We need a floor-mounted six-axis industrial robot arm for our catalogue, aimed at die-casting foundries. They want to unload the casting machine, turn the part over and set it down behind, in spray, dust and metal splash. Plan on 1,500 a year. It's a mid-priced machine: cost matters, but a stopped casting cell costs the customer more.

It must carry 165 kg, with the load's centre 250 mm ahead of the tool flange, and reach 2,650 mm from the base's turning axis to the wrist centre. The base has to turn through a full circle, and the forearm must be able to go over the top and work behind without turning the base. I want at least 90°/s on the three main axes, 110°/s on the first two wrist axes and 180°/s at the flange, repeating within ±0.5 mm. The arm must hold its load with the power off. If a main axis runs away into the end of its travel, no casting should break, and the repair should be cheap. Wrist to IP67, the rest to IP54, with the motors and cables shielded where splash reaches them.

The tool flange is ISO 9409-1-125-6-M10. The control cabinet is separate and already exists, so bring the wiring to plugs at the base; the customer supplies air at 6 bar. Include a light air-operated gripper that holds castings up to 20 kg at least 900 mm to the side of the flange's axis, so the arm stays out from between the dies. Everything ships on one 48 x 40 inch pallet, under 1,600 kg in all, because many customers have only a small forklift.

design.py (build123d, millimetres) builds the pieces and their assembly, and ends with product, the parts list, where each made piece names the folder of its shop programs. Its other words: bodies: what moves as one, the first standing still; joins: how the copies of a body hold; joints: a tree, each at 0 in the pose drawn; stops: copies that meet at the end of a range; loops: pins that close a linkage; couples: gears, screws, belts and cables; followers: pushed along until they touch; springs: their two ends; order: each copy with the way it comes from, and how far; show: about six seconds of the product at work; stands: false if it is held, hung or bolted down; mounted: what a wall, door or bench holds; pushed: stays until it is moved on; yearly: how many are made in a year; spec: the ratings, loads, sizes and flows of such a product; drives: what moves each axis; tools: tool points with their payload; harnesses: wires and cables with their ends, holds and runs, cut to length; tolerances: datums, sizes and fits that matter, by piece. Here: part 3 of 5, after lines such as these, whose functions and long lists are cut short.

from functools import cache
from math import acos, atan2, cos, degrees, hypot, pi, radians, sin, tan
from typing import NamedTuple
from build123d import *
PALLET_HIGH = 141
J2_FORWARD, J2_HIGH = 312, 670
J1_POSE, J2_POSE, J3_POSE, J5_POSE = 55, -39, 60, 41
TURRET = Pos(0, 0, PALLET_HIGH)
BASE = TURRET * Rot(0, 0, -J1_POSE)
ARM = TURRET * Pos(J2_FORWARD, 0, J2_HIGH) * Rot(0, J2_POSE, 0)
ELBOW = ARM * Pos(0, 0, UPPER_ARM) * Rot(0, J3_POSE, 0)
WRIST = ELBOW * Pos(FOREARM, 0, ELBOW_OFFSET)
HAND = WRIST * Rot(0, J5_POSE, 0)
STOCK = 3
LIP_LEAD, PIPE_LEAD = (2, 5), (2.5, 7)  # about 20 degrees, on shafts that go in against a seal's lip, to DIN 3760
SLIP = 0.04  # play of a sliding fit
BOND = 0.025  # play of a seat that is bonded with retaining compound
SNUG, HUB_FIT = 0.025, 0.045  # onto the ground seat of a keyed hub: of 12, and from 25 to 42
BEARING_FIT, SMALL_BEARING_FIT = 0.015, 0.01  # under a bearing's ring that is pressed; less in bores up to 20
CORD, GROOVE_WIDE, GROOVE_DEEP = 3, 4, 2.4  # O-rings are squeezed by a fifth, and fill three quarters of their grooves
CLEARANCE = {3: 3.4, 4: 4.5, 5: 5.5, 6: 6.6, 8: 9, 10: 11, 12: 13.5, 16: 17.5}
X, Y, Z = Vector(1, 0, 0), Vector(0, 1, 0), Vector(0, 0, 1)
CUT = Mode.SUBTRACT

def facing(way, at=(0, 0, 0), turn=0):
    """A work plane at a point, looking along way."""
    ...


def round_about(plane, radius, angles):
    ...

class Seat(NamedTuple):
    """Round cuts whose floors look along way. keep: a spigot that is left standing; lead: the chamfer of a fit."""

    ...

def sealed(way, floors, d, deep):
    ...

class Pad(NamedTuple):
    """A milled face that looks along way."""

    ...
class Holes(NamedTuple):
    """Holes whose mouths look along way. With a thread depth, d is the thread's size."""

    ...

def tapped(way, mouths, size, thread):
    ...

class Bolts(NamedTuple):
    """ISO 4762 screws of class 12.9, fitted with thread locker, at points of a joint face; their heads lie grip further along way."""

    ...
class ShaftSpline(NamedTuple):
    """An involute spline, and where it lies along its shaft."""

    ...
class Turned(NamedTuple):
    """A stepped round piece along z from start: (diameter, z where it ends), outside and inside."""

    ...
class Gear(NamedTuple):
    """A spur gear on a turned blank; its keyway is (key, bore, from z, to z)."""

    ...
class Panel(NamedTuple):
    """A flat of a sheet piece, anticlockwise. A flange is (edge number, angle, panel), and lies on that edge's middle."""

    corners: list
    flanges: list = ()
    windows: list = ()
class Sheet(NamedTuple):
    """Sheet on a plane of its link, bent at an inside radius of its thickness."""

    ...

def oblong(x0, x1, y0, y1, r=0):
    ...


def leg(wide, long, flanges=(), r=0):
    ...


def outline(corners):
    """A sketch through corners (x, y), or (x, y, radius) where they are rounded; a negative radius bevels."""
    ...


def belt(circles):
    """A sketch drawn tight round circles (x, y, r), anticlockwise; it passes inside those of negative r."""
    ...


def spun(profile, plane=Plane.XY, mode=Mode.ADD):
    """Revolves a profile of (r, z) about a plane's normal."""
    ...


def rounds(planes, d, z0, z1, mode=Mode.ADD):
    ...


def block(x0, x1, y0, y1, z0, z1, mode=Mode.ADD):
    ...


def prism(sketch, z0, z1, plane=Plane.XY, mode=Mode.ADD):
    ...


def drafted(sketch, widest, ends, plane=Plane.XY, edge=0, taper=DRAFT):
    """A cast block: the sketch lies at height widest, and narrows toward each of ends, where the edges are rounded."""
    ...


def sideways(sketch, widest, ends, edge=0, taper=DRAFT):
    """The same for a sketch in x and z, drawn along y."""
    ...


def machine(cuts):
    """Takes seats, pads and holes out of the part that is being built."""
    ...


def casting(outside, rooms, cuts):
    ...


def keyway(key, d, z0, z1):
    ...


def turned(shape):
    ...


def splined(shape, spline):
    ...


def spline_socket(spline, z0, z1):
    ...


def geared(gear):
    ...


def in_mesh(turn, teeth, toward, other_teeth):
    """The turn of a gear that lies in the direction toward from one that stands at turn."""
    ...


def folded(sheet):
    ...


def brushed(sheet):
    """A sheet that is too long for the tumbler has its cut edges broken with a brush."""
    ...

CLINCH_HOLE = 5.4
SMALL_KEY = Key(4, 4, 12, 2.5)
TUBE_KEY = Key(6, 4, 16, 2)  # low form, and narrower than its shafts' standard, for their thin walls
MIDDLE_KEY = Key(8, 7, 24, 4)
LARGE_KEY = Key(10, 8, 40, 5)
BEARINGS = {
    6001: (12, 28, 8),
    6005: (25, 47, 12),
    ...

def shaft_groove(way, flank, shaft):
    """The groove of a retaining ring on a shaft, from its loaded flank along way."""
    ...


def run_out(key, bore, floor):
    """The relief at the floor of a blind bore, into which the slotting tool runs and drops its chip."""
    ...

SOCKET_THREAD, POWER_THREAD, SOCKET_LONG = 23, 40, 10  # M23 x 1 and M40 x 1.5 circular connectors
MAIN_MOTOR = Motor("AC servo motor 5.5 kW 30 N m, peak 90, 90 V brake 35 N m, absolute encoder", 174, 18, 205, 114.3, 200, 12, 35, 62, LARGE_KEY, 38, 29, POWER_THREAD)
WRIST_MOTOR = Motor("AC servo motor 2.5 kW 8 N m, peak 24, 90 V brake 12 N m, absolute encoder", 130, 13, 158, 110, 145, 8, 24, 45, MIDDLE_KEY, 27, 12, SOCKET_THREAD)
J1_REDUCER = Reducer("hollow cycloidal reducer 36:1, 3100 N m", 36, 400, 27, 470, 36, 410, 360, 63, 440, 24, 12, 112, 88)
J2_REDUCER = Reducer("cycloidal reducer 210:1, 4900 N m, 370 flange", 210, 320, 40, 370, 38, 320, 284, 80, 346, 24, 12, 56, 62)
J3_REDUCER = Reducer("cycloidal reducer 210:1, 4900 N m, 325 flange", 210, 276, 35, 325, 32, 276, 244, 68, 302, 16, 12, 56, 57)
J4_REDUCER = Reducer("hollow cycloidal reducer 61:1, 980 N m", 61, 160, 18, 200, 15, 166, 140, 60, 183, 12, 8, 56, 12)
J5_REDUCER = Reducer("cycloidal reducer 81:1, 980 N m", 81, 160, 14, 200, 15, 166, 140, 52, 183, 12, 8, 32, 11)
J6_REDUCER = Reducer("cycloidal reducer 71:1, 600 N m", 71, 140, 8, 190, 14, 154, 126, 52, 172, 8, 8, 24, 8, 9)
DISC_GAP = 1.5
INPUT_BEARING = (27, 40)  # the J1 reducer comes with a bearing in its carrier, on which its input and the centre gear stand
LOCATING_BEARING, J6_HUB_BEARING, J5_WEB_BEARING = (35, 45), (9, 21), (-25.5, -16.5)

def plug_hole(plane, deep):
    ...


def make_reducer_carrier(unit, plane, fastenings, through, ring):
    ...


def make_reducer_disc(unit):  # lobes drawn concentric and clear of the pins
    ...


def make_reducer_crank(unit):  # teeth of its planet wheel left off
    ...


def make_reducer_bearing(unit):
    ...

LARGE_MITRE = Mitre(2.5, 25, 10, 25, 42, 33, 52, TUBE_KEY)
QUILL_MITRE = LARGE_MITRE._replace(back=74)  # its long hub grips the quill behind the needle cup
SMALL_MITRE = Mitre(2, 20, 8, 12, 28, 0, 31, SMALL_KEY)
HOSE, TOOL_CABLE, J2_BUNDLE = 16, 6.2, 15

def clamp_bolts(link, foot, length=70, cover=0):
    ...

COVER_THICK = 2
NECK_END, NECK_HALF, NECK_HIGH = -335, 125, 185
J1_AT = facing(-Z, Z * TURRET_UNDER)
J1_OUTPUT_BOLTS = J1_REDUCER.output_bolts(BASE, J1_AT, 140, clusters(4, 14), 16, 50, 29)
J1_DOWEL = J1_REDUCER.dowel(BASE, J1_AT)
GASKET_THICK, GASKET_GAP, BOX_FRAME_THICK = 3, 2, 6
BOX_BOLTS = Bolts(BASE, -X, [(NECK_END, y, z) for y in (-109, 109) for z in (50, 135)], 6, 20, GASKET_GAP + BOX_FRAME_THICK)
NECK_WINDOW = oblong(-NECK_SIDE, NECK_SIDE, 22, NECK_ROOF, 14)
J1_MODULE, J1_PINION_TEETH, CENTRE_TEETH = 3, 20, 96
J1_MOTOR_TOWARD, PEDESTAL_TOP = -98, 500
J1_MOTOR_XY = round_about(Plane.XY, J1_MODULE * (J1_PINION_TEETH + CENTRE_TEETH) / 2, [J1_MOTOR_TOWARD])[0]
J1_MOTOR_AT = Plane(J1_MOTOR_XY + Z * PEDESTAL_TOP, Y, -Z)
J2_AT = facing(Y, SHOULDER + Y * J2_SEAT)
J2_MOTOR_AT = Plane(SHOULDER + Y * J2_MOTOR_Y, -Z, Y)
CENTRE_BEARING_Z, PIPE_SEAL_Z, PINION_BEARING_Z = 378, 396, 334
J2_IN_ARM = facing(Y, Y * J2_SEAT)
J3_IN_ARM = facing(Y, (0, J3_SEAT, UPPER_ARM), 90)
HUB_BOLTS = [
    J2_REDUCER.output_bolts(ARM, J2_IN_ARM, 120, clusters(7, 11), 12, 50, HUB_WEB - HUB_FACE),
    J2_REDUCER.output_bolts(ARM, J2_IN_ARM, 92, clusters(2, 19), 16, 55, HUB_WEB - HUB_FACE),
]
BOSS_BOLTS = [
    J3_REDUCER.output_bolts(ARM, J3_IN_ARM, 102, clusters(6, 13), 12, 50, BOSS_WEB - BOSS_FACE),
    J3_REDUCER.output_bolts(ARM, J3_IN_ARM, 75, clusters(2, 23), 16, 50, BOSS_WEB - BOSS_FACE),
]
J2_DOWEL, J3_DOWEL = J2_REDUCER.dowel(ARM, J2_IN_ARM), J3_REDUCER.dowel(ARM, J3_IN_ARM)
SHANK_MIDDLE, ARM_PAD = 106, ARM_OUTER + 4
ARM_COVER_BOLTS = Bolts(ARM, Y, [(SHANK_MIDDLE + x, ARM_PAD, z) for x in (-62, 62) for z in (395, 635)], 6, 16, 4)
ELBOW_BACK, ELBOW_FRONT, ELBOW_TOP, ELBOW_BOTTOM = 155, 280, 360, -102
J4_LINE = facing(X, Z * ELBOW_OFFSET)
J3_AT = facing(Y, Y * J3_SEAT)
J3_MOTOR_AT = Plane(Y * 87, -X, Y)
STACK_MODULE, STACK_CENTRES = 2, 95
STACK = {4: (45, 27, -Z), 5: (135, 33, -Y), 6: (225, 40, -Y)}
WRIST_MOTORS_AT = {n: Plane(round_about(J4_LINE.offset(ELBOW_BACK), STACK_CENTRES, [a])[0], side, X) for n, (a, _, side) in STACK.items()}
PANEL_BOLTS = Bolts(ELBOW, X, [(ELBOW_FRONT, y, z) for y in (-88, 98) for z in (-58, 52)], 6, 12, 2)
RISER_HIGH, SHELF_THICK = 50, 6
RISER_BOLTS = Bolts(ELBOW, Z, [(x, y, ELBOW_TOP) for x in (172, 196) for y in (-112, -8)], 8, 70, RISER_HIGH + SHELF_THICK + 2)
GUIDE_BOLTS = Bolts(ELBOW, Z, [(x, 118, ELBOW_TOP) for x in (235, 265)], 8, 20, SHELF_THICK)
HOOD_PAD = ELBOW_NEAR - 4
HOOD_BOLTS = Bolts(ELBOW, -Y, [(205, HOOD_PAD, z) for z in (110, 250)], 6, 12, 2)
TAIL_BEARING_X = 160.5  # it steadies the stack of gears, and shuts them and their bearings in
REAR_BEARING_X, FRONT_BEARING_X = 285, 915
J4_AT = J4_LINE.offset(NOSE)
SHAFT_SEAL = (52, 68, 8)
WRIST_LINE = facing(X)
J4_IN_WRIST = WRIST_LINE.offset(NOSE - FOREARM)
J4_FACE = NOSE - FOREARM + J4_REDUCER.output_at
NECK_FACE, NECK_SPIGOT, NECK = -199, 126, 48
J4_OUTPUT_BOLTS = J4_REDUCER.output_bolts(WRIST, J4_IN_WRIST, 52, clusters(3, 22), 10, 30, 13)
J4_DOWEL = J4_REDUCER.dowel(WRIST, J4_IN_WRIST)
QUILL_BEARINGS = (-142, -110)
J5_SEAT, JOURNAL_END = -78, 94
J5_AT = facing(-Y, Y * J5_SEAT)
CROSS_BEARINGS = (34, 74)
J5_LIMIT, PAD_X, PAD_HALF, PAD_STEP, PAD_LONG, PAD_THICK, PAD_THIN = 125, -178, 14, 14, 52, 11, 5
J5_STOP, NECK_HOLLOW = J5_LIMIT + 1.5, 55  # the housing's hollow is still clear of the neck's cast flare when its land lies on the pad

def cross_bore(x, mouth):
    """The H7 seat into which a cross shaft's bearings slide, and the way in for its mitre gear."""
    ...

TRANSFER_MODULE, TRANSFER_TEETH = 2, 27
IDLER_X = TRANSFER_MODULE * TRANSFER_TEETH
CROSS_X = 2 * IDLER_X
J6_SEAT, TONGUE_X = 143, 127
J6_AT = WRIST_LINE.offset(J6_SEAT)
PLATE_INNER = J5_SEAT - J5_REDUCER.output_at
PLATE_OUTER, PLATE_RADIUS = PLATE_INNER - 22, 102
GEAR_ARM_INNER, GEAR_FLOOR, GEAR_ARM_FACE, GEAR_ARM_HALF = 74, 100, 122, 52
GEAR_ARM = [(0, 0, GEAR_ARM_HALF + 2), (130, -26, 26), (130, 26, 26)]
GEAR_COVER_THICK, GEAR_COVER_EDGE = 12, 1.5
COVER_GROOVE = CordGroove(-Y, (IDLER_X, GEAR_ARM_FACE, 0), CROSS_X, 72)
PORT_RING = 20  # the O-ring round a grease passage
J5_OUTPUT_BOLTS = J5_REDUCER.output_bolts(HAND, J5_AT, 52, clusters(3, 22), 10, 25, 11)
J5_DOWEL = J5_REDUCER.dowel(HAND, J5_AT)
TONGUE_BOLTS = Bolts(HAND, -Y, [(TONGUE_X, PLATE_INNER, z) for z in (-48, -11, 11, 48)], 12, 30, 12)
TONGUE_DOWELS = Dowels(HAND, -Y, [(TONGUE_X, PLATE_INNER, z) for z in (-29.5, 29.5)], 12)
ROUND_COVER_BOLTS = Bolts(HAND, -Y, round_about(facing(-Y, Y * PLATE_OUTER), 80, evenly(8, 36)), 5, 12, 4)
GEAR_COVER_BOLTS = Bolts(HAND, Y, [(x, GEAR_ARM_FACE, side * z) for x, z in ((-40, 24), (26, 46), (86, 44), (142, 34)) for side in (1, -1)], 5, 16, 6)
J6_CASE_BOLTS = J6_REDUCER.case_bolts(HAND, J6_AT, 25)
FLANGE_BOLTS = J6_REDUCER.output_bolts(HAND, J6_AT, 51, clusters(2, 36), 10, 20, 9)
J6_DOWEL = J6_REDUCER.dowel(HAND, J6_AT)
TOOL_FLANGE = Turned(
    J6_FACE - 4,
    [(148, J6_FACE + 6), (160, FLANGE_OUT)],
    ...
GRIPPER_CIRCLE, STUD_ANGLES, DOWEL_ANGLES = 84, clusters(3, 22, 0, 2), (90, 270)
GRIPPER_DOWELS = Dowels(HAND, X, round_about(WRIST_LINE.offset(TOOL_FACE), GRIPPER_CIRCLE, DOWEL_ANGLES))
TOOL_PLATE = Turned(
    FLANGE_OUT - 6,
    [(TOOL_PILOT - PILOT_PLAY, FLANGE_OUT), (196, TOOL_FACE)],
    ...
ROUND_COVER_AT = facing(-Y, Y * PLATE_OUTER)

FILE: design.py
J6_INLET = facing((Y + Z).normalized(), (122, 73, 73))  # grease goes in at the last mitres, and out through the J6 reducer
J6_GREASE_WAY = plug_hole(J6_INLET, 78)
GEAR_COVER_TOP = GEAR_ARM_FACE + GEAR_COVER_THICK
GEAR_COVER_RECESS = facing(Y, (IDLER_X, GEAR_COVER_TOP - 1.5, 0))
COVER_PLUGS = [ROUND_COVER_AT.offset(13), *(facing(Y, (x, GEAR_COVER_TOP - 2, 0)) for x in (0, CROSS_X))]
ROUND_COVER = Turned(
    0,
    [(174, 13)],
    edge=2,
    holes=[
        ROUND_COVER_BOLTS.from_heads().within(ROUND_COVER_AT),
        Holes(Z, [Z * 13], 10, 13, 13),
        Seat(Z, [ROUND_COVER_AT.to_local_coords(p) for p in ROUND_COVER_BOLTS.heads()], 10, 9),
    ],
)

HOUSING_CUTS = [
    Pad(Y, (52, GEAR_ARM_FACE, 0), 240, 140),
    Seat(Y, [(x, GEAR_FLOOR, 0) for x in (0, IDLER_X, CROSS_X)], 64, GEAR_ARM_FACE - GEAR_FLOOR),
    *cross_bore(CROSS_X, GEAR_FLOOR),
    Seat(-Y, [Y * GEAR_ARM_INNER], 116, STOCK + 1),
    Seat(-Y, [Y * JOURNAL_END], 78 - BEARING_FIT, JOURNAL_END - GEAR_ARM_INNER, fit=True),
    Seat(-Y, [Y * (JOURNAL_END + 1)], 72, 1),
    Pad(-Y, (TONGUE_X, PLATE_INNER, 0), 50, 150),
    Seat(X, [J6_AT.origin], 196, 20),
    Pad(X, (J6_SEAT, -35, 0), 210, 210),
    sealed(X, [X * (J6_SEAT - 9)], J6_REDUCER.spigot, 9),
    Holes(Y, [(IDLER_X, GEAR_FLOOR, 0)], 12, 18, reamed=True),
    GEAR_COVER_BOLTS.tapped(),
    TONGUE_BOLTS.tapped(),
    TONGUE_DOWELS.holes(deep=15),
    J6_CASE_BOLTS.tapped(),
]
TONGUE_FIXTURE = Holes(Y, [Vector(p) + Y * STOCK for p in TONGUE_DOWELS.points], 9, 19 + STOCK)
DISC_FIXTURE = Holes(Y, [*J5_DOWEL.points, Y * PLATE_INNER], 8, PLATE_INNER - PLATE_OUTER + STOCK, reamed=True)
TONGUE_FACE = Pad(Y, (TONGUE_X + 1, PLATE_INNER, 0), 46, 150)
SIDE_PLATE_CUTS = [
    Seat(Y, [Y * (PLATE_INNER + 5)], 215, STOCK + 1),
    Seat(Y, [Y * PLATE_INNER], J5_REDUCER.output, 5, fit=True),
    Seat(-Y, [Y * PLATE_OUTER], 200, STOCK + 1),
    Seat(-Y, [Y * (PLATE_OUTER + GROOVE_DEEP)], PORT_RING + 2 * CORD, GROOVE_DEEP),
    J5_OUTPUT_BOLTS.sunk(11),
    TONGUE_BOLTS.sunk(9),
    TONGUE_DOWELS.holes(-1, 19),
    J5_OUTPUT_BOLTS.clear(),
    TONGUE_BOLTS.clear(),
    ROUND_COVER_BOLTS.tapped(),
]
GEAR_COVER_CUTS = [
    GEAR_COVER_BOLTS.sunk(6),
    Seat(Y, [at.origin for at in COVER_PLUGS[1:]], 18, 2),
    Pad(Y, GEAR_COVER_RECESS.origin, 24, 54, 2),
    GEAR_COVER_BOLTS.from_heads(),
    Holes(Y, [at.origin for at in COVER_PLUGS[1:]], 10, 10, 10),
    tapped(Y, round_about(GEAR_COVER_RECESS, 7, (90, 270)), 4, 5),
]


def housing_outside():
    front = [(PLATE_INNER - STOCK, -60), (-62, -97, 40), (50, -97, 30), (98, -50, 10), (98, 50, 10), (50, 97, 30), (-62, 97, 40), (PLATE_INNER - STOCK, 60)]
    with BuildSketch() as hollow:  # round, with a flat land for the stop pad
        Circle(NECK_HOLLOW)
        Rectangle(3 * NECK_HOLLOW, 2 * (NECK + PAD_THIN), mode=Mode.INTERSECT)
    with BuildPart() as housing:
        add(drafted(outline(front), J6_SEAT + STOCK, [108], Plane.YZ, 4, 0))
        for side in (1, -1):  # hollows for the neck at both ends of the tilt
            neck = Plane(Rot(0, side * (180 - J5_STOP), 0) * WRIST_LINE.location)
            prism(hollow.face(), 60, 200, neck, CUT)
        spun([(0, -32), (33, -32, 16), (35, 80), (0, 80)], facing(Y, X * CROSS_X))
        add(sideways(belt(GEAR_ARM), GEAR_ARM_FACE + STOCK, [GEAR_ARM_INNER - STOCK], 2))
    return housing.part


def housing_rooms():
    with BuildPart() as hollow:
        spun([(0, -25), (27, -25, 8), (27, 27), (20.5, 30), (20.5, 140), (0, 140)], facing(Y, X * CROSS_X))
        spun([(0, CROSS_X), (24, CROSS_X), (24, J6_SEAT - 6), (67, J6_SEAT - 6), (67, 170), (0, 170)], WRIST_LINE)
        prism(outline(oblong(-25, 31, -22, 22, 6)), CROSS_X + 10, J6_SEAT, Plane.YZ)
        rounds([facing(Y)], 60, 50, 140)
        prism(belt([(0, 0, 29), (CROSS_X, 0, 28.5)]), -140, -GEAR_FLOOR - STOCK, Plane.XZ)
    return [hollow.part]


def make_tilting_housing():
    return casting(housing_outside(), housing_rooms(), [*HOUSING_CUTS, J6_GREASE_WAY])


def side_plate_outside():
    with BuildPart() as plate:
        add(sideways(belt([(0, 0, PLATE_RADIUS - 4), (J6_SEAT - 12, -51, 12), (J6_SEAT - 12, 51, 12)]), PLATE_INNER + STOCK, [PLATE_INNER - 19], 6))
        rim = [(PLATE_RADIUS - 1, PLATE_INNER + 5 + STOCK), (PLATE_RADIUS, PLATE_INNER + STOCK), (PLATE_RADIUS - 1, PLATE_OUTER + 2, 5)]
        spun([(0, PLATE_INNER + 5 + STOCK), *rim, (90, PLATE_OUTER + 1), (88, PLATE_OUTER - STOCK), (0, PLATE_OUTER - STOCK)], facing(Y, turn=180))
    return plate.part


def make_side_plate():
    return casting(side_plate_outside(), [], [*SIDE_PLATE_CUTS, TONGUE_FACE, DISC_FIXTURE])


def make_round_cover():
    return turned(ROUND_COVER)


def make_gear_cover():
    with BuildPart() as cover:
        prism(belt(GEAR_ARM), -GEAR_ARM_FACE - GEAR_COVER_THICK, -GEAR_ARM_FACE, Plane.XZ)
        chamfer(cover.edges().group_by(Axis.Y)[-1], GEAR_COVER_EDGE)
        machine([*GEAR_COVER_CUTS, COVER_GROOVE])
    return cover.part


def make_cover_ring():
    path = COVER_GROOVE.track().outer_wire()
    with BuildPart() as ring:
        with BuildSketch(Plane(path @ 0, z_dir=path % 0)):
            Circle(CORD / 2)
        sweep(path=path)
    return ring.part


def make_tool_flange():
    return turned(TOOL_FLANGE)


def make_tool_plate():
    return turned(TOOL_PLATE)


# ---------------------------------------------------------------- gears and shafts


def blank_d(module, teeth):
    return module * (teeth + 2)


def wrist_pinion(axis, face, screw_seat):
    """It sits on its motor's shaft, from 10 off the flange, and a screw draws it onto the shaft's end."""
    teeth, shaft, end = STACK[axis][1], WRIST_MOTOR.shaft + SLIP, max(face[1], screw_seat)
    outside = [(40, face[0]), (blank_d(STACK_MODULE, teeth), face[1])] + [(40, end)] * (end > face[1])
    inside = [(shaft, WRIST_MOTOR.shaft_long), (9, screw_seat)] + [(16, end)] * (end > screw_seat)
    blank = Turned(10, outside, inside, 0, holes=[run_out(MIDDLE_KEY, WRIST_MOTOR.shaft, WRIST_MOTOR.shaft_long)])
    return Gear(STACK_MODULE, teeth, face, blank, (MIDDLE_KEY, WRIST_MOTOR.shaft, 10, 41))


def stack_gear(axis, start, face, hub, inside, keyway):
    teeth, end = STACK_CENTRES - STACK[axis][1], inside[-1][1]
    outside = [(hub, face[0])] * (start < face[0]) + [(blank_d(STACK_MODULE, teeth), face[1])] + [(inside[-1][0] + 7, end)] * (end > face[1])
    return Gear(STACK_MODULE, teeth, face, Turned(start, outside, inside, 0), keyway)


# With a load factor of 1.7 the spur gears' flanks bear 460 MPa at most at rated torque and 685 at peak; their steel endures 765 (ISO 6336-5).
PINION_TIP = PEDESTAL_TOP - PINION_BEARING_Z  # a bearing beyond the teeth takes the mesh force off the motor's shaft
J1_PINION = Gear(
    J1_MODULE,
    J1_PINION_TEETH,
    (124, 152),
    Turned(
        10,
        [(52, 124), (blank_d(J1_MODULE, J1_PINION_TEETH), 152), (24, PINION_TIP - BEARINGS[6904][2]), (20 + SMALL_BEARING_FIT, PINION_TIP), (19, PINION_TIP + 1)],
        [(35 + SLIP, MAIN_MOTOR.shaft_long), (9, 126), (14, PINION_TIP + 1)],
        0,
        holes=[run_out(LARGE_KEY, MAIN_MOTOR.shaft, MAIN_MOTOR.shaft_long)],
    ),
    (LARGE_KEY, 35, 10, 59),
)
CENTRE_GEAR = Gear(J1_MODULE, CENTRE_TEETH, (350, 375), Turned(350, [(blank_d(J1_MODULE, CENTRE_TEETH), 375)], [(110, 375)], 0), (MIDDLE_KEY, 110, 350, 375))
PINIONS = {4: wrist_pinion(4, (82, 103), 91), 5: wrist_pinion(5, (50, 69), 69), 6: wrist_pinion(6, (18, 37), 53)}
PINION_SCREWS = {1: (126, 80), 2: (86, 40), 3: (86, 40), 4: (91, 60), 5: (69, 40), 6: (53, 25)}  # seat, length
STACK_GEARS = {
    4: stack_gear(4, 226, (238, 258), 64, [(47 + BOND, 235), (44, 236), (42, 258), (45.2, REAR_BEARING_X)], (TUBE_KEY, 42, 226, REAR_BEARING_X)),
    5: stack_gear(5, 194, (206, 224), 48, [(35 + BOND, 205), (28, 226)], (TUBE_KEY, 28, 194, 226)),
    6: stack_gear(6, 173, (174, 192), 19, [(12, 194)], (SMALL_KEY, 12, 173, 194)),
}
# The shafts slide in splines at the wrist as the forearm warms. At peak torque the flanks bear under 30 MPa.
J4_SPLINE, J5_SPLINE, J6_SPLINE = ShaftSpline(0.6, 68, (944, 962)), ShaftSpline(0.5, 53, (1051, 1072)), ShaftSpline(0.4, 27, (1075, 1094))
HOB_RUN_OUT = 14
J4_SHAFT = Turned(
    237,
    [(42 + HUB_FIT, 258.5), (45 + BEARING_FIT, REAR_BEARING_X + 16), (SHAFT_SEAL[0], FRONT_BEARING_X)]
    + [(45 + BEARING_FIT, FRONT_BEARING_X + 16), *J4_SPLINE.steps],
    [(34, 962)],
    keyseats=[(TUBE_KEY, 42, 247.5)],
    leads=[(1, FRONT_BEARING_X, LIP_LEAD)],
)
STEADY_BUSH_X = 982  # it lifts the J6 shaft's whirling speed from 2300 rpm to over 3100; the shaft runs at up to 2500
STEADY_JOURNAL = 15.95  # 0.05 of play in the bush once that is pressed in
J5_SHAFT = Turned(
    206,
    [(28 + HUB_FIT, 226), (30 + BEARING_FIT, 235), (32, J5_SPLINE.span[0] - HOB_RUN_OUT), *J5_SPLINE.steps],
    [(18, STEADY_BUSH_X), (20, 1072)],
    keyseats=[(TUBE_KEY, 28, 216)],
)
J6_SHAFT = Turned(
    TAIL_BEARING_X + 1,
    [(12 - SLIP / 2, 173), (12 + SNUG, 194), (15 + SMALL_BEARING_FIT, 205), (16, STEADY_BUSH_X - 7)]
    + [(STEADY_JOURNAL, J6_SPLINE.span[0] - HOB_RUN_OUT), *J6_SPLINE.steps],
    keyseats=[(SMALL_KEY, 12, 184)],
)
SLEEVE_NOSE = J4_FACE + 2
J5_SLEEVE = Turned(SLEEVE_NOSE, [(40, QUILL_BEARINGS[0])], [(J5_SPLINE.bore, -207), (28, QUILL_BEARINGS[0])], leads=[(1, SLEEVE_NOSE, LIP_LEAD)])
J6_SLEEVE = Turned(-205, [(24, -166)], [(J6_SPLINE.bore, -185.5), (12, -166)])

# No hub is pressed over a needle cup: one lies under the quill's collar, the other in its nose, which stands clear of the mitre's bore.
NEEDLE_CUP, NEEDLE_CUPS, QUILL_NOSE = (12, 18, 12), (-122.5, -45), -52
CUP_MOUTH, CUP_LEAD = -124, (0.25, 1)
J5_QUILL = Turned(
    -164,
    [(28 + HUB_FIT, QUILL_BEARINGS[0]), (30 + BEARING_FIT, QUILL_BEARINGS[0] + 19), (36, QUILL_BEARINGS[1])]
    + [(30 + BEARING_FIT, -QUILL_MITRE.back), (25 + HUB_FIT, QUILL_NOSE), (24.8, -QUILL_MITRE.recess)],
    [(NEEDLE_CUP[1] + 2 * CUP_LEAD[0], CUP_MOUTH), (NEEDLE_CUP[1], -QUILL_MITRE.recess)],
    keyseats=[(TUBE_KEY, 28, -153), (TUBE_KEY, 25, -63)],
    leads=[(-1, CUP_MOUTH, CUP_LEAD)],
)
J6_SPINDLE = Turned(
    -185,
    [(12 + SNUG, J6_SLEEVE.end), (12, NEEDLE_CUPS[0] + NEEDLE_CUP[2] + 0.5), (15, NEEDLE_CUPS[1] - 0.3), (12, -SMALL_MITRE.back), (12 + SNUG, -16)],
    keyseats=[(SMALL_KEY, 12, -176), (SMALL_KEY, 12, -24)],
)
CROSS_SHAFT = Turned(
    16,
    [(12 + SNUG, SMALL_MITRE.back), (25 + BEARING_FIT, CROSS_BEARINGS[0] + 12), (30, CROSS_BEARINGS[1])]
    + [(25 + BEARING_FIT, CROSS_BEARINGS[1] + 12), (20, 102), (12 + SNUG, 119)],
    keyseats=[(SMALL_KEY, 12, 23.5), (SMALL_KEY, 12, 110)],
)
TRANSFER_FACE, TRANSFER_D = (102, 118), blank_d(TRANSFER_MODULE, TRANSFER_TEETH)
TRANSFER_GEAR = Gear(TRANSFER_MODULE, TRANSFER_TEETH, TRANSFER_FACE, Turned(102, [(TRANSFER_D, 118)], [(12, 118)], 0), (SMALL_KEY, 12, *TRANSFER_FACE))
IDLER_GEAR = Gear(TRANSFER_MODULE, TRANSFER_TEETH, TRANSFER_FACE, Turned(102, [(TRANSFER_D, 118)], [(28 - BEARING_FIT, 118)], 0))
IDLER_PIN = Turned(85, [(12 + SNUG, GEAR_FLOOR), (16, 102), (12 - SMALL_BEARING_FIT, 121)], holes=[shaft_groove(Z, Z * TRANSFER_FACE[1], 12)])

INPUT_TAIL = [(17, LOCATING_BEARING[0]), (12 + SMALL_BEARING_FIT, LOCATING_BEARING[1] + 3)]
INPUT_GROOVE = shaft_groove(Z, Z * LOCATING_BEARING[1], 12)
J5_SHOULDER, J6_SHOULDER = J5_SEAT + LARGE_MITRE.back, CROSS_X - J6_SEAT + SMALL_MITRE.back  # the mitres are pressed home against these
J5_INPUT_HEAD = [(25 + HUB_FIT, J5_SHOULDER), (40 + SMALL_BEARING_FIT, J5_WEB_BEARING[1]), (46, -14.5), (J5_REDUCER.sun, -4)]
J6_INPUT_HEAD = [(12 + SNUG, J6_SHOULDER), (J6_REDUCER.sun, J6_HUB_BEARING[0])]
# The inputs of J2 and J3 hang on their motors' shafts. Past the spur stage they are necked, and they end well short of the carrier's grease port
INPUT_NECK = 53
REDUCER_INPUTS = {
    1: (Turned(-91, [(110 + SNUG, -47), (124, -37), (112, INPUT_BEARING[0]), (105, INPUT_BEARING[1])], [(94, INPUT_BEARING[1])], keyseats=[(MIDDLE_KEY, 110, -60)]), ()),
    2: (Turned(-80, [(56, -23), (INPUT_NECK, 4)], [(35 + SLIP, -28), (9, -4), (16, 4)], holes=[run_out(LARGE_KEY, 35, -28)]), (LARGE_KEY, 35, -80, -30)),
    3: (Turned(-75, [(56, -21), (INPUT_NECK, 9)], [(35 + SLIP, -23), (9, 1), (16, 9)], holes=[run_out(LARGE_KEY, 35, -23)]), (LARGE_KEY, 35, -75, -25)),
    4: (Turned(-56.5, [(52, -52), (56, 30)], [(43, -46), (J4_SPLINE.bore, -25), (34, 30)]), (J4_SPLINE, -46, -25)),
    5: (Turned(-45, J5_INPUT_HEAD + INPUT_TAIL, keyseats=[(TUBE_KEY, 25, -35.5)], holes=[INPUT_GROOVE]), ()),
    6: (Turned(-19, J6_INPUT_HEAD + INPUT_TAIL, keyseats=[(SMALL_KEY, 12, -11.5)], holes=[INPUT_GROOVE]), ()),
}

J1_ROTOR = TURRET * facing(-Z, J1_MOTOR_AT.origin, -in_mesh(0, CENTRE_TEETH, J1_MOTOR_TOWARD, J1_PINION_TEETH)).location
ROTORS = {1: J1_ROTOR, 2: TURRET * facing(Y, J2_MOTOR_AT.origin).location, 3: ELBOW * facing(Y, J3_MOTOR_AT.origin).location}
ROTORS |= {n: ELBOW * facing(X, WRIST_MOTORS_AT[n].origin, in_mesh(0, STACK_CENTRES - z, a, z)).location for n, (a, z, _) in STACK.items()}
MOTORS = {1: TURRET * J1_MOTOR_AT.location, 2: TURRET * J2_MOTOR_AT.location, 3: ELBOW * J3_MOTOR_AT.location}
MOTORS |= {n: ELBOW * at.location for n, at in WRIST_MOTORS_AT.items()}
MAIN_AXES, WRIST_AXES = (1, 2, 3), (4, 5, 6)
SHAFTS, QUILLS, FLANGES = ELBOW * J4_LINE.location, WRIST * WRIST_LINE.location, HAND * WRIST_LINE.location

HALF_TOOTH = 180 / SMALL_MITRE.teeth
IDLER_TURN = in_mesh(180 + HALF_TOOTH - J5_POSE, TRANSFER_TEETH, 0, TRANSFER_TEETH)
CROSS_TURN = in_mesh(IDLER_TURN, TRANSFER_TEETH, 0, TRANSFER_TEETH)
IDLER = HAND * facing(Y, X * IDLER_X, IDLER_TURN).location
CROSS_SHAFTS = [WRIST * facing(Y, turn=180 + HALF_TOOTH).location, HAND * facing(Y, X * CROSS_X, CROSS_TURN).location]

REDUCERS = {1: J1_REDUCER, 2: J2_REDUCER, 3: J3_REDUCER, 4: J4_REDUCER, 5: J5_REDUCER, 6: J6_REDUCER}
CASES = {n: link * at.location for n, (link, at) in enumerate([(TURRET, J1_AT), (TURRET, J2_AT), (ELBOW, J3_AT), (ELBOW, J4_AT), (WRIST, J5_AT), (HAND, J6_AT)], 1)}
# the link that each carrier is bolted to, its plane there, its screws, its dowel and its through bore
OUTPUTS = {
    1: (BASE, J1_AT, [J1_OUTPUT_BOLTS], J1_DOWEL, 94),
    2: (ARM, J2_IN_ARM, HUB_BOLTS, J2_DOWEL, 10),
    3: (ARM, J3_IN_ARM, BOSS_BOLTS, J3_DOWEL, 10),
    4: (WRIST, J4_IN_WRIST, [J4_OUTPUT_BOLTS], J4_DOWEL, 36),
    5: (HAND, J5_AT, [J5_OUTPUT_BOLTS], J5_DOWEL, 20),
    6: (HAND, J6_AT, [FLANGE_BOLTS], J6_DOWEL, 20),
}
FACE_RINGS = {1: 109, 2: PORT_RING, 3: PORT_RING, 4: 121, 5: 52}  # O-rings round the through bores
CARRIERS = {n: link * at.location for n, (link, at, *_) in OUTPUTS.items()}
INPUTS = CASES | {5: CASES[5] * Rot(0, 0, 180), 6: CASES[6] * Rot(0, 0, HALF_TOOTH - CROSS_TURN)}


def make_carrier(axis):
    _, plane, bolts, dowel, through = OUTPUTS[axis]
    return make_reducer_carrier(REDUCERS[axis], plane, [*(b.tapped() for b in bolts), dowel.holes()], through, FACE_RINGS.get(axis))


def discs(axis):
    unit = REDUCERS[axis]
    low, high = unit.level(0.32), unit.level(0.58)
    return [CARRIERS[axis] * Pos(0, 0, z) * Rot(0, 0, a) * make_reducer_disc(unit) for z, a in ((low, 0), ((low + high + DISC_GAP) / 2, 120))]


def cranks(axis):
    return [CARRIERS[axis] * at.location * make_reducer_crank(REDUCERS[axis]) for at in REDUCERS[axis].cranks()]


def main_bearings(axis):
    unit = REDUCERS[axis]
    return [CARRIERS[axis] * Pos(0, 0, z) * make_reducer_bearing(unit) for z in (unit.level(0.3) - 8, unit.level(0.6))]


def make_j1_pinion():
    return geared(J1_PINION)


def make_centre_gear():
    return geared(CENTRE_GEAR)


def make_j4_pinion():
    return geared(PINIONS[4])


def make_j5_pinion():
    return geared(PINIONS[5])


def make_j6_pinion():
    return geared(PINIONS[6])


def make_j4_gear():
    return geared(STACK_GEARS[4])


def make_j5_gear():
    return geared(STACK_GEARS[5])


def make_j6_gear():
    return geared(STACK_GEARS[6])


@cache
def make_transfer_gear():
    return geared(TRANSFER_GEAR)


def make_idler_gear():
    return geared(IDLER_GEAR)


def make_idler_pin():
    return turned(IDLER_PIN)


def make_j4_shaft():
    return splined(J4_SHAFT, J4_SPLINE)


def make_j5_shaft():
    return splined(J5_SHAFT, J5_SPLINE)


def make_j6_shaft():
    return splined(J6_SHAFT, J6_SPLINE)


def make_j5_quill():
    return turned(J5_QUILL)


def make_j6_spindle():
    return turned(J6_SPINDLE)


@cache
def make_cross_shaft():
    return turned(CROSS_SHAFT)


def coupling_sleeve(shape, spline, key):
    """Splined at its mouth; its other end is keyed and pressed on."""
    with BuildPart() as sleeve:
        add(turned(shape))
        spline_socket(spline, shape.start, shape.inside[0][1])
        keyway(key, shape.inside[1][0], shape.start, shape.end)
    return sleeve.part


def make_j5_sleeve():
    return coupling_sleeve(J5_SLEEVE, J5_SPLINE, TUBE_KEY)


def make_j6_sleeve():
    return coupling_sleeve(J6_SLEEVE, J6_SPLINE, SMALL_KEY)


# ---------------------------------------------------------------- motor covers

J1_COVER_HALF, J1_COVER_FRONT, J1_COVER_TOP, J1_COVER_BOTTOM = 96, -280, 808, 537
J2_COVER_HALF, J2_COVER_BEVEL, J2_COVER_LONG, J2_COVER_TOP, J2_COVER_FRONT = 80, 42, 230, 785, -341
J1_SPACER = Turned(0, [(18, J1_COVER_HALF + COVER_THICK - MAIN_MOTOR.square / 2)])
J1_SPACER = J1_SPACER._replace(inside=[(9, J1_SPACER.end)])
J2_SPACER = Turned(0, [(18, J2_COVER_HALF + J2_COVER_BEVEL * cos(pi / 4) + COVER_THICK - MAIN_MOTOR.square / 2)])
J2_SPACER = J2_SPACER._replace(inside=[(9, J2_SPACER.end)])


def cover_bolts(plane, spacer, length):
    """They pass through spacers into the motor's eyebolt holes, on both sides."""
    sides = [(plane.y_dir * holes.way.Y, [plane.from_local_coords(p) for p in holes.mouths]) for holes in MAIN_MOTOR.eyebolt_holes]
    return [Bolts(TURRET, way, points, 8, length, spacer.end + COVER_THICK) for way, points in sides]


def under_heads(bolts, thick=COVER_THICK):
    return Holes(bolts.way, bolts.heads(), CLEARANCE[bolts.size], thick)


def behind(bolts):
    return Holes(bolts.way, bolts.points, CLEARANCE[bolts.size], COVER_THICK)


def spacer_places(sets):
    return [TURRET * facing(bolts.way, p).location for bolts in sets for p in bolts.points]


def edge_leg(corners, edge, long):
    """A flange along the whole of an edge."""
    a, b = corners[edge], corners[(edge + 1) % len(corners)]
    return edge, 90, leg(hypot(b[0] - a[0], b[1] - a[1]) - 1, long)


def box_wall(corners, edge, long, windows=()):
    """The same, widened above its bend until it meets its neighbours edge to edge, for an outside corner weld."""
    root = edge_leg(corners, edge, long)[2].corners[1][0]
    half = root + COVER_THICK + 0.35
    side = [(root, 0), (root, 0.5), (half, 0.5), (half, long)]
    return edge, 90, Panel([(-root, 0), *side, *((-x, y) for x, y in side[:0:-1])], windows=windows)


J1_COVER_BOLTS, J2_COVER_BOLTS = cover_bolts(J1_MOTOR_AT, J1_SPACER, 25), cover_bolts(J2_MOTOR_AT, J2_SPACER, 40)
J2_COVER_BOLTS[1] = J2_COVER_BOLTS[1]._replace(grip=J2_SPACER.end + 2 * COVER_THICK)  # the front ones hold the plug guard too
J1_FRONT = [(-J1_COVER_HALF, J1_COVER_BOTTOM), (66, J1_COVER_BOTTOM), (66, 572), (J1_COVER_HALF, 572), (J1_COVER_HALF, J1_COVER_TOP), (-J1_COVER_HALF, J1_COVER_TOP)]
J1_COVER_SCREW = Bolts(TURRET, Z, [(-4, -164, J1_COVER_TOP + 2 * COVER_THICK)], 6, 12, 0)
J1_COVER = Sheet(
    Plane((J1_MOTOR_XY.X, J1_COVER_FRONT, 0), -X, Y),
    COVER_THICK,
    Panel(J1_FRONT, [edge_leg(J1_FRONT, 3, 146), edge_leg(J1_FRONT, 5, 186), edge_leg(J1_FRONT, 4, 186)]),
    [under_heads(bolts) for bolts in (*J1_COVER_BOLTS, J1_COVER_SCREW)],
)
# The rear side ends just above the motor's cables
J2_FRONT_SIDE, J2_REAR_SIDE = (leg(J2_COVER_LONG - 1, J2_COVER_BEVEL, [(2, 45, leg(J2_COVER_LONG - 1, long))]) for long in (108, 160))
J2_END = Panel([(0.5 - J2_COVER_HALF, 0), (J2_COVER_HALF - 0.5, 0), (113, 30), (113, 138), (-113, 138), (-113, 30)])
J2_COVER = Sheet(
    Plane((J2_FORWARD, J2_COVER_FRONT, J2_COVER_TOP), X, -Z),
    COVER_THICK,
    Panel(oblong(-J2_COVER_HALF, J2_COVER_HALF, -J2_COVER_LONG, 0), [(1, 45, J2_FRONT_SIDE), (3, 45, J2_REAR_SIDE), (2, 90, J2_END)]),
    [under_heads(bolts, 2 * COVER_THICK) for bolts in J2_COVER_BOLTS],
)
# It hangs from the cover's front screws, and closes in the J2 motor's plugs at the front, at the outer end and from below
GUARD_FRONT = oblong(J2_COVER_FRONT - 5, -145, -20, 155)
PLUG_GUARD = Sheet(
    Plane((J2_COVER_BOLTS[1].heads()[0].X, 0, J2_HIGH), Y, -X),
    COVER_THICK,
    Panel(GUARD_FRONT, [edge_leg(GUARD_FRONT, 3, 200), edge_leg(GUARD_FRONT, 2, 184)]),
    [under_heads(J2_COVER_BOLTS[1])],
)
HOOD_SIDE = -250
HOOD = [(-186, -28), (106, -28), (112, 90), (28, 293), (-62, 358), (-124, 358, 5), (-124, 300, 5), (-186, 300)]
HOOD_FOOT = leg(327, 26, r=5)
ELBOW_COVER = Sheet(
    Plane(Y * HOOD_SIDE, -X, Y),
    COVER_THICK,
    Panel(HOOD, [*(edge_leg(HOOD, k, 42) for k in (1, 2, 3)), (7, 90, leg(327, HOOD_PAD - HOOD_SIDE - 4 * COVER_THICK, [(2, -90, HOOD_FOOT)]))]),
    [under_heads(HOOD_BOLTS)],
)
ARM_COVER = Sheet(facing(Y, (SHANK_MIDDLE, ARM_PAD, 515)), COVER_THICK, Panel(oblong(-76, 76, -135, 135, 8)), [ARM_COVER_BOLTS.clear()])
GUARD_HIGH = 56
GUARD_SIDE = leg(269, GUARD_HIGH - 4 * COVER_THICK, [(2, -90, leg(269, 26, r=8))])
HARNESS_GUARD = Sheet(
    facing(-Y, ARM_COVER.plane.offset(COVER_THICK + GUARD_HIGH).origin),
    COVER_THICK,
    Panel(oblong(-44, 44, -135, 135), [(1, 90, GUARD_SIDE), (3, 90, GUARD_SIDE)]),
    [under_heads(ARM_COVER_BOLTS)],
)


def make_j1_cover():
    return folded(J1_COVER)


def make_j2_cover():
    return folded(J2_COVER)


def make_plug_guard():
    return folded(PLUG_GUARD)


def make_elbow_cover():
    return brushed(ELBOW_COVER)


def make_arm_cover():
    return folded(ARM_COVER)


def make_harness_guard():
    return folded(HARNESS_GUARD)


@cache
def make_j1_spacer():
    return turned(J1_SPACER)


@cache
def make_j2_spacer():
    return turned(J2_SPACER)


@cache
def make_buffer(d=56, high=14, stud=10, stud_long=14):
    with BuildPart() as buffer:
        spun([(0, -stud_long), (stud / 2, -stud_long), (stud / 2, 0), (d / 2, 0), (d / 2 - 1, high, 4), (0, high)])
    return buffer.part


# ---------------------------------------------------------------- connector box on the base

BOX_DEEP, BOX_HALF, BOX_LOW, BOX_TOP = 154, 94, 20, 168
BOX_BACK = NECK_END - BOX_DEEP
BASE_SOCKETS = [Plane((BOX_BACK, y, (BOX_LOW + BOX_TOP) / 2), Z, -X) for y in (-34, 34)]
SOCKET_PITCHES = (130, 103)  # of the screws of a size 24 B housing for power, and a 16 B for signals
SOCKET_SCREWS = [at.from_local_coords((side * pitch / 2, v)) for at, pitch in zip(BASE_SOCKETS, SOCKET_PITCHES) for side in (-1, 1) for v in (-16, 16)]
SOCKET_BOLTS = Bolts(BASE, -X, SOCKET_SCREWS, 4, 10, 4)
# The box is wired and serviced through a hatch in its top, whose lid carries the battery box.
HATCH_MIDDLE, HATCH_X, HATCH_Y, HATCH_RIM = 73, 50, 73, 18
HATCH_AT = facing(Z, (BOX_BACK + HATCH_MIDDLE, 0, BOX_TOP + 2 * COVER_THICK))
HATCH = oblong(-HATCH_X, HATCH_X, -HATCH_Y, HATCH_Y, 10)
HATCH_OUTLINE = oblong(-HATCH_X - HATCH_RIM, HATCH_X + HATCH_RIM, -HATCH_Y - HATCH_RIM, HATCH_Y + HATCH_RIM, 8)
HATCH_SCREWS = [(i * (HATCH_X + HATCH_RIM / 2), j * (HATCH_Y + HATCH_RIM / 2)) for i in (-1, 0, 1) for j in (-1, 0, 1) if i or j]
HATCH_BOLTS = Bolts(BASE, Z, [HATCH_AT.from_local_coords(p) for p in HATCH_SCREWS], 4, 10, GASKET_GAP + COVER_THICK)
BATTERY_AT = HATCH_AT.offset(HATCH_BOLTS.grip)
BATTERY_BOLTS = Bolts(BASE, Z, round_about(BATTERY_AT, 50, (90, 270)), 4, 10, 4)
BOX_WALL = BOX_DEEP - BOX_BOLTS.grip - 2 * COVER_THICK
BOX_REAR = oblong(-BOX_HALF, BOX_HALF, BOX_LOW, BOX_TOP)
CONNECTOR_BOX = Sheet(  # welded to its frame all round and along its four corners, whose beads are left out
    facing(X, X * BOX_BACK),
    COVER_THICK,
    Panel(
        BOX_REAR,
        [box_wall(BOX_REAR, k, BOX_WALL, [[(-y, x + HATCH_MIDDLE - 2 * COVER_THICK, r) for x, y, r in HATCH]] * (k == 2)) for k in (1, 3, 0, 2)],
        [oblong(at.origin.Y - 17.5, at.origin.Y + 17.5, at.origin.Z + 9 - pitch / 2, at.origin.Z - 9 + pitch / 2, 2) for at, pitch in zip(BASE_SOCKETS, SOCKET_PITCHES)],
    ),
    [behind(SOCKET_BOLTS), behind(HATCH_BOLTS)._replace(d=CLINCH_HOLE)],
)
HATCH_LID = Sheet(HATCH_AT.offset(GASKET_GAP), COVER_THICK, Panel(HATCH_OUTLINE), [under_heads(HATCH_BOLTS), behind(BATTERY_BOLTS), Holes(Z, [BATTERY_AT.origin], 21, COVER_THICK)])
HATCH_GASKET = Sheet(HATCH_AT, GASKET_THICK, Panel(HATCH_OUTLINE, windows=[HATCH]), [HATCH_BOLTS.clear()])
BOX_RIM = Panel(oblong(-120, 120, 4, NECK_HIGH - 4, 10), windows=[NECK_WINDOW])
BOX_FRAME = Sheet(facing(X, X * (NECK_END - BOX_BOLTS.grip)), BOX_FRAME_THICK, BOX_RIM, [under_heads(BOX_BOLTS, BOX_FRAME_THICK)])
BOX_GASKET = Sheet(facing(X, X * (NECK_END - GASKET_THICK)), GASKET_THICK, BOX_RIM, [BOX_BOLTS.clear()])  # closed-cell foam, squeezed by a third
BOX_STUDS = [facing(way, Vector(-386, 0, 60) - way * (BOX_HALF + COVER_THICK)) for way in (Y, -Y)]  # for the earth, and for the screens
INSERT_DEEP, INSERT_FACE, MODULE_WIDE = 22, 24, 14.7


def make_connector_box():
    return folded(CONNECTOR_BOX)


def make_box_frame():
    return folded(BOX_FRAME)


def make_box_gasket():
    return folded(BOX_GASKET)


def make_hatch_lid():
    return folded(HATCH_LID)


def make_hatch_gasket():
    return folded(HATCH_GASKET)


def insert_outline(pitch):
    return outline(oblong(10.5 - pitch / 2, pitch / 2 - 10.5, -16, 16, 2))


def make_bulkhead_housing(pitch):
    with BuildPart() as housing:
        prism(outline(oblong(-5.5 - pitch / 2, pitch / 2 + 5.5, -22, 22, 4)), 0, 4)
        prism(outline(oblong(5.5 - pitch / 2, pitch / 2 - 5.5, -21, 21, 5)), 4, 29)
        prism(insert_outline(pitch), 0, 29, mode=CUT)
        with GridLocations(pitch, 32, 2, 2):
            Hole(CLEARANCE[4] / 2)
    return housing.part


def make_power_insert():
    modules = [((k - 2.5) * MODULE_WIDE, 0, INSERT_FACE) for k in range(6)]
    with BuildPart() as insert:
        prism(insert_outline(SOCKET_PITCHES[0]), -INSERT_DEEP, INSERT_FACE)
        with Locations(*modules[:4]), GridLocations(1, 9.5, 1, 3):
            Hole(3.75, 8)
        with Locations(*modules[4:]), GridLocations(6, 4.8, 2, 6):
            Hole(1.6, 8)
    return insert.part


def make_contact_insert():
    with BuildPart() as insert:
        prism(insert_outline(SOCKET_PITCHES[1]), -INSERT_DEEP, INSERT_FACE)
        with Locations((0, 0, INSERT_FACE)), GridLocations(6.4, 7, 12, 4):
            Hole(1.3, 8)
    return insert.part


def make_battery_box():
    with BuildPart() as box:
        prism(outline(oblong(-20, 20, -58, 58, 6)), 0, 4)
        prism(outline(oblong(-40, 40, -40, 40, 12)), 0, 66)
        prism(outline(oblong(-42, 42, -42, 42, 14)), 66, 76)
        rounds([Plane.XY], 20, -6, 0)
        machine([BATTERY_BOLTS.clear().within(BATTERY_AT)])
    return box.part


# ---------------------------------------------------------------- elbow panel, harness plate and valve box

PANEL_SOCKETS = [facing(X, (ELBOW_FRONT + COVER_THICK, y, z)) for y, z in ((-48, -22), (4, 20))]
ELBOW_PANEL = Sheet(
    facing(X, X * ELBOW_FRONT),
    COVER_THICK,
    Panel(oblong(-100, 110, -70, 64, 6)),
    [under_heads(PANEL_BOLTS), Holes(X, [at.origin for at in PANEL_SOCKETS], 20.5, COVER_THICK)],
)
ELBOW_CLAMPS = [Plane((215, 185, ELBOW_TOP + SHELF_THICK), -Y, Z), Plane((20, 72, ELBOW_TOP + SHELF_THICK), -X, Z)]
ELBOW_CLAMP_BOLTS = [clamp_bolts(ELBOW, foot, 65) for foot in ELBOW_CLAMPS]
HARNESS_PLATE = Sheet(
    Plane.XY.offset(ELBOW_TOP),
    SHELF_THICK,
    Panel([(0, 30, 6), (280, 30, 6), (280, 203, 6), (172, 203, 6), (172, 114, 20), (0, 114, 6)]),
    [under_heads(GUIDE_BOLTS, SHELF_THICK), *(bolts.tapped(SHELF_THICK) for bolts in ELBOW_CLAMP_BOLTS)],
)

RISER = (120, 210, -200, 10)
SHELF_TOP = ELBOW_TOP + RISER_HIGH + SHELF_THICK
VALVE_BOX_AT = facing(Z, (181, -80, SHELF_TOP))
VALVE_BOX_X, VALVE_BOX_Y, VALVE_BOX_HIGH = 101, 90, 98
BOX_FLOOR = SHELF_TOP + COVER_THICK
VALVES_AT = facing(Z, (250, 72, SHELF_TOP))
VALVE_BOLTS = Bolts(ELBOW, Z, round_about(VALVES_AT, 42, (90, 270)), 5, 12, 6)
BOARD_AT = facing(Z, (126, -80, SHELF_TOP + 12))
BOARD_LONG, BOARD_WIDE, BOARD_THICK = 70, 100, 1.6
BOARD_HOLES = [(x, y) for x in (-30, 30) for y in (-45, 45)]
BOARD_BOLTS = Bolts(ELBOW, Z, [BOARD_AT.from_local_coords(p) for p in BOARD_HOLES], 3, 6, BOARD_THICK)
GLANDS = [
    facing(way, VALVE_BOX_AT.from_local_coords(p))
    for way, p in ((-X, (-VALVE_BOX_X, -50, 66)), (X, (VALVE_BOX_X, -20, 66)), (X, (VALVE_BOX_X, -30, 30)), (X, (VALVE_BOX_X, 35, 30)))
]
LID_OPEN, HINGE_LEAF = 16, 3
HINGE_BACK, HINGE_DROP = 13, 15  # the hinge's pin lies behind the wall, and under the lid's top as far as its rim
HINGE_AT = Plane(VALVE_BOX_AT.from_local_coords((0, VALVE_BOX_Y + HINGE_BACK, VALVE_BOX_HIGH + COVER_THICK - HINGE_DROP)), X, Z)
LID = ELBOW * HINGE_AT.location * Rot(-LID_OPEN, 0, 0)
HINGE_BOLTS = [
    Bolts(ELBOW, Y, [HINGE_AT.from_local_coords((x, -HINGE_BACK, -24)) for x in (-35, 35)], 4, 10, HINGE_LEAF),
    Bolts(LID, Z, [(x, -32, HINGE_DROP) for x in (-35, 35)], 4, 10, HINGE_LEAF),
]
LATCH_BOLTS = Bolts(ELBOW, -Y, [VALVE_BOX_AT.from_local_coords((x, -VALVE_BOX_Y, 66)) for x in (-58, 58)], 4, 12, 7)
# The clamps stand turned aside; turned upright and tightened, they hook over the lip of the shut lid.
LID_CLAMPS = [facing(-Y, p, turn) for p, turn in zip(LATCH_BOLTS.points, (90, -90))]
NUTTED = [SOCKET_BOLTS, BATTERY_BOLTS, J1_COVER_SCREW, *HINGE_BOLTS]
VALVE_SHELF = Sheet(
    Plane.XY.offset(SHELF_TOP - SHELF_THICK),
    SHELF_THICK,
    Panel([(64, -178, 6), (290, -178, 6), (290, 124, 6), (226, 124, 6), (226, 18, 10), (64, 18, 6)]),
    [Holes(Z, [(x, y, SHELF_TOP) for x, y, _ in RISER_BOLTS.points], CLEARANCE[8], SHELF_THICK), VALVE_BOLTS.tapped(SHELF_THICK)],
)
VALVE_FLOOR = oblong(4 - VALVE_BOX_X, VALVE_BOX_X - 4, 4 - VALVE_BOX_Y, VALVE_BOX_Y - 4)
VALVE_BOX = Sheet(  # its four corners are welded tight and dressed; the beads are left out
    VALVE_BOX_AT,
    COVER_THICK,
    Panel(VALVE_FLOOR, [box_wall(VALVE_FLOOR, k, VALVE_BOX_HIGH - GASKET_GAP - 4) for k in (1, 3, 0, 2)]),
    [
        under_heads(RISER_BOLTS),
        behind(HINGE_BOLTS[0]),
        behind(LATCH_BOLTS)._replace(d=CLINCH_HOLE),
        Holes(Z, [(p.X, p.Y, BOX_FLOOR) for p in BOARD_BOLTS.points], 4.2, COVER_THICK),
        *(Holes(at.z_dir, [at.origin], 20.5, COVER_THICK) for at in GLANDS),
    ],
)
LID_TOP = oblong(1 - VALVE_BOX_X, VALVE_BOX_X - 1, HINGE_BACK + 1, HINGE_BACK + 2 * VALVE_BOX_Y - 1)
LID_RIM = [(2, 90, leg(2 * VALVE_BOX_X - 3, HINGE_DROP - 4, [(2, -90, leg(126, 9))])), *(edge_leg(LID_TOP, k, HINGE_DROP - 4) for k in (0, 1, 3))]
VALVE_LID = Sheet(facing(-Z, Z * HINGE_DROP), COVER_THICK, Panel(LID_TOP, LID_RIM), [behind(HINGE_BOLTS[1])])
# Closed-cell foam, stuck into the lid: shut and clamped, the walls' edges squeeze it by a third all round
LID_SEAL = [oblong(inset - VALVE_BOX_X, VALVE_BOX_X - inset, HINGE_BACK + inset, HINGE_BACK + 2 * VALVE_BOX_Y - inset, 2) for inset in (0, 10)]
LID_GASKET = Sheet(VALVE_LID.plane.offset(COVER_THICK), GASKET_THICK, Panel(LID_SEAL[0], windows=LID_SEAL[1:]))


def make_elbow_panel():
    return folded(ELBOW_PANEL)


def make_harness_plate():
    return folded(HARNESS_PLATE)


def make_riser():
    with BuildPart() as riser:
        block(*RISER, ELBOW_TOP, ELBOW_TOP + RISER_HIGH)
        machine([RISER_BOLTS.clear()])
    return riser.part


def make_valve_shelf():
    return brushed(VALVE_SHELF)


def make_valve_box():
    return folded(VALVE_BOX)


def make_valve_lid():
    return folded(VALVE_LID)


def make_lid_gasket():
    return folded(LID_GASKET)


def make_valve_board():
    with BuildPart() as board:
        prism(outline(oblong(-BOARD_LONG / 2, BOARD_LONG / 2, -BOARD_WIDE / 2, BOARD_WIDE / 2)), 0, BOARD_THICK)
        with Locations(*BOARD_HOLES):
            Hole(1.6)
    return board.part


@cache
def make_standoff():
    with BuildPart() as standoff:
        spun(oblong(1.5, 2.1, 0, 12))
    return standoff.part


def make_hinge_leaf(moving):
    with BuildPart() as leaf:
        if moving:
            top = HINGE_DROP + HINGE_LEAF
            block(-50, 50, -40, -HINGE_BACK, HINGE_DROP, top)
            prism(outline([(-HINGE_BACK, HINGE_DROP), (-1.5, HINGE_DROP, 2), (-1.5, 4), (1.5, 4), (1.5, top, 5), (-HINGE_BACK, top)]), -24.9, 24.9, Plane.YZ)
            spun(oblong(2.55, 6, -24.9, 24.9), facing(X))
            machine([HINGE_BOLTS[1].clear()])
        else:
            block(-50, 50, -HINGE_BACK, HINGE_LEAF - HINGE_BACK, -32, -10)
            for x in (-50, 25):
                prism(outline([(-HINGE_BACK, -10), (-HINGE_BACK, -14), (HINGE_LEAF - HINGE_BACK, -14), (2, -3), (-1, -1)]), x, x + 25, Plane.YZ)
                rounds([facing(X)], 12, x, x + 25)
            rounds([facing(X)], 5, -25, 25)
            machine([HINGE_BOLTS[0].clear().within(HINGE_AT)])
    return leaf.part


@cache
def make_lid_clamp():
    with BuildPart() as clamp:
        hook = [(10, 0), (10, 15), (17, 15), (17, 7), (20, 7), (20, 18, 2), (6, 18, 2), (6, LATCH_BOLTS.grip)]
        prism(outline([(-8, 0), *hook, (-8, LATCH_BOLTS.grip)]), -7, 7, Plane.YZ)
        Hole(CLEARANCE[4] / 2)
    return clamp.part


def bulkhead_body(across, high, nose, bore=0):
    """A fitting with a hexagon and an M20 x 1.5 thread through the sheet."""
    with BuildPart() as fitting:
        with BuildSketch():
            RegularPolygon(across / 2, 6, major_radius=False)
        extrude(amount=6)
        spun([(0, -9), (10, -9), (10, 3), (nose / 2, 3), (nose / 2, high - 1), (nose / 2 - 1, high), (0, high)])
        if bore:
            Hole(bore / 2)
    return fitting.part


@cache
def make_gland():
    return bulkhead_body(24, 22, 21, TOOL_CABLE + 0.2)


@cache
def make_panel_socket():
    return bulkhead_body(27, 6 + SOCKET_LONG, SOCKET_THREAD)


@cache
def make_locknut():
    with BuildPart() as nut:
        with BuildSketch():
            RegularPolygon(13, 6, major_radius=False)
            Circle(10, mode=CUT)
        extrude(amount=4)
    return nut.part


VALVE_PORTS = (-24, 0, 24)


@cache
def make_valve_manifold():
    with BuildPart() as manifold:
        block(-20, 20, -49, 49, 0, VALVE_BOLTS.grip)
        block(-24, 32, -36, 36, 0, 28)
        for y in VALVE_PORTS:
            prism(outline(oblong(-30, 36, y - 10, y + 10, 3)), 28, 58)
            rounds([facing(X, (0, y, 14))], 20, -38, 46)
        prism(outline(oblong(-6, 30, -4, 34, 5)), 58, 108)
        with Locations((0, 42), (0, -42)):
            Hole(CLEARANCE[5] / 2)
    return manifold.part


# ---------------------------------------------------------------- pallet, and the frame gripper that lies on it

PALLET = Rot(0, 0, 52) * Pos(95, -47, 0)
PALLET_LONG, PALLET_WIDE, DECK_BOARD = 1219, 1016, 18
GRIPPER = PALLET * Pos(-215, -470, PALLET_HIGH) * Rot(0, 0, -6)
RAIL, RAIL_WALL, RAIL_LONG, RAIL_PITCH = 40, 2, 1130, 130
RAILS = [(0, 0), (RAIL_PITCH, 0), (RAIL_PITCH, RAIL_PITCH)]
WEB_THICK, WEBS = 6, (12, 330, 860, 992, 1108)
SLOPE = Pos(0, 0, RAIL) * Rot(45, 0, 0)
FRAME_HIGH = RAIL_PITCH + RAIL
WEB = [(RAIL, 4), (RAIL_PITCH, 4), (RAIL_PITCH, RAIL), (FRAME_HIGH, RAIL), (FRAME_HIGH, RAIL_PITCH), (RAIL_PITCH, RAIL_PITCH)]

WEB += [(RAIL_PITCH, FRAME_HIGH - 8), (RAIL_PITCH - 8, FRAME_HIGH - 8), (8, RAIL + 8), (8, RAIL), (RAIL, RAIL)]
PIPE_D, PIPE_WALL, PIPE_LONG, PIPES = 18, 2, 900, ((44, 60), (104, 120))
GRIPPER_WEB = Sheet(Plane.XY, WEB_THICK, Panel(WEB, windows=[oblong(88, 150, 56, 96, 14)]), [Holes(-Z, [(*p, 0) for p in PIPES], PIPE_D + 0.4, WEB_THICK)])
GRIPPER_PLATE = Sheet(Plane.XY, 10, Panel(oblong(-98, 98, -100, 100, 4)), [Holes(-Z, round_about(Plane.XY, GRIPPER_CIRCLE, STUD_ANGLES), CLEARANCE[8], 10)])
GRIPPER_DOWEL_HOLES = Holes(-Z, round_about(Plane.XY, GRIPPER_CIRCLE, DOWEL_ANGLES), GRIPPER_DOWELS.d, GRIPPER_PLATE.thick, reamed=True)
JAWS = (-118, 0, 118)
JAW_BOLTS = Bolts(GRIPPER * SLOPE * Pos(8, 105, 0), Z, [(x, y, 10) for y in JAWS for x in (-22, 22)], 10, 45, 35)
GRIPPER_VALVES = GRIPPER * SLOPE * Pos(890, 125, 10) * Rot(0, 0, 180)
GRIPPER_VALVE_BOLTS = VALVE_BOLTS._replace(link=GRIPPER_VALVES, points=round_about(Plane.XY, 42, (90, 270)))
VALVE_BAR = Sheet(Plane.XY.offset(-10), 10, Panel(oblong(-52, 52, -120, 120, 6)), [GRIPPER_VALVE_BOLTS.tapped(10)])
JAW_BAR = Sheet(Plane.XY, 10, Panel(oblong(-42, 42, -150, 150, 6)), [JAW_BOLTS.tapped(10)])
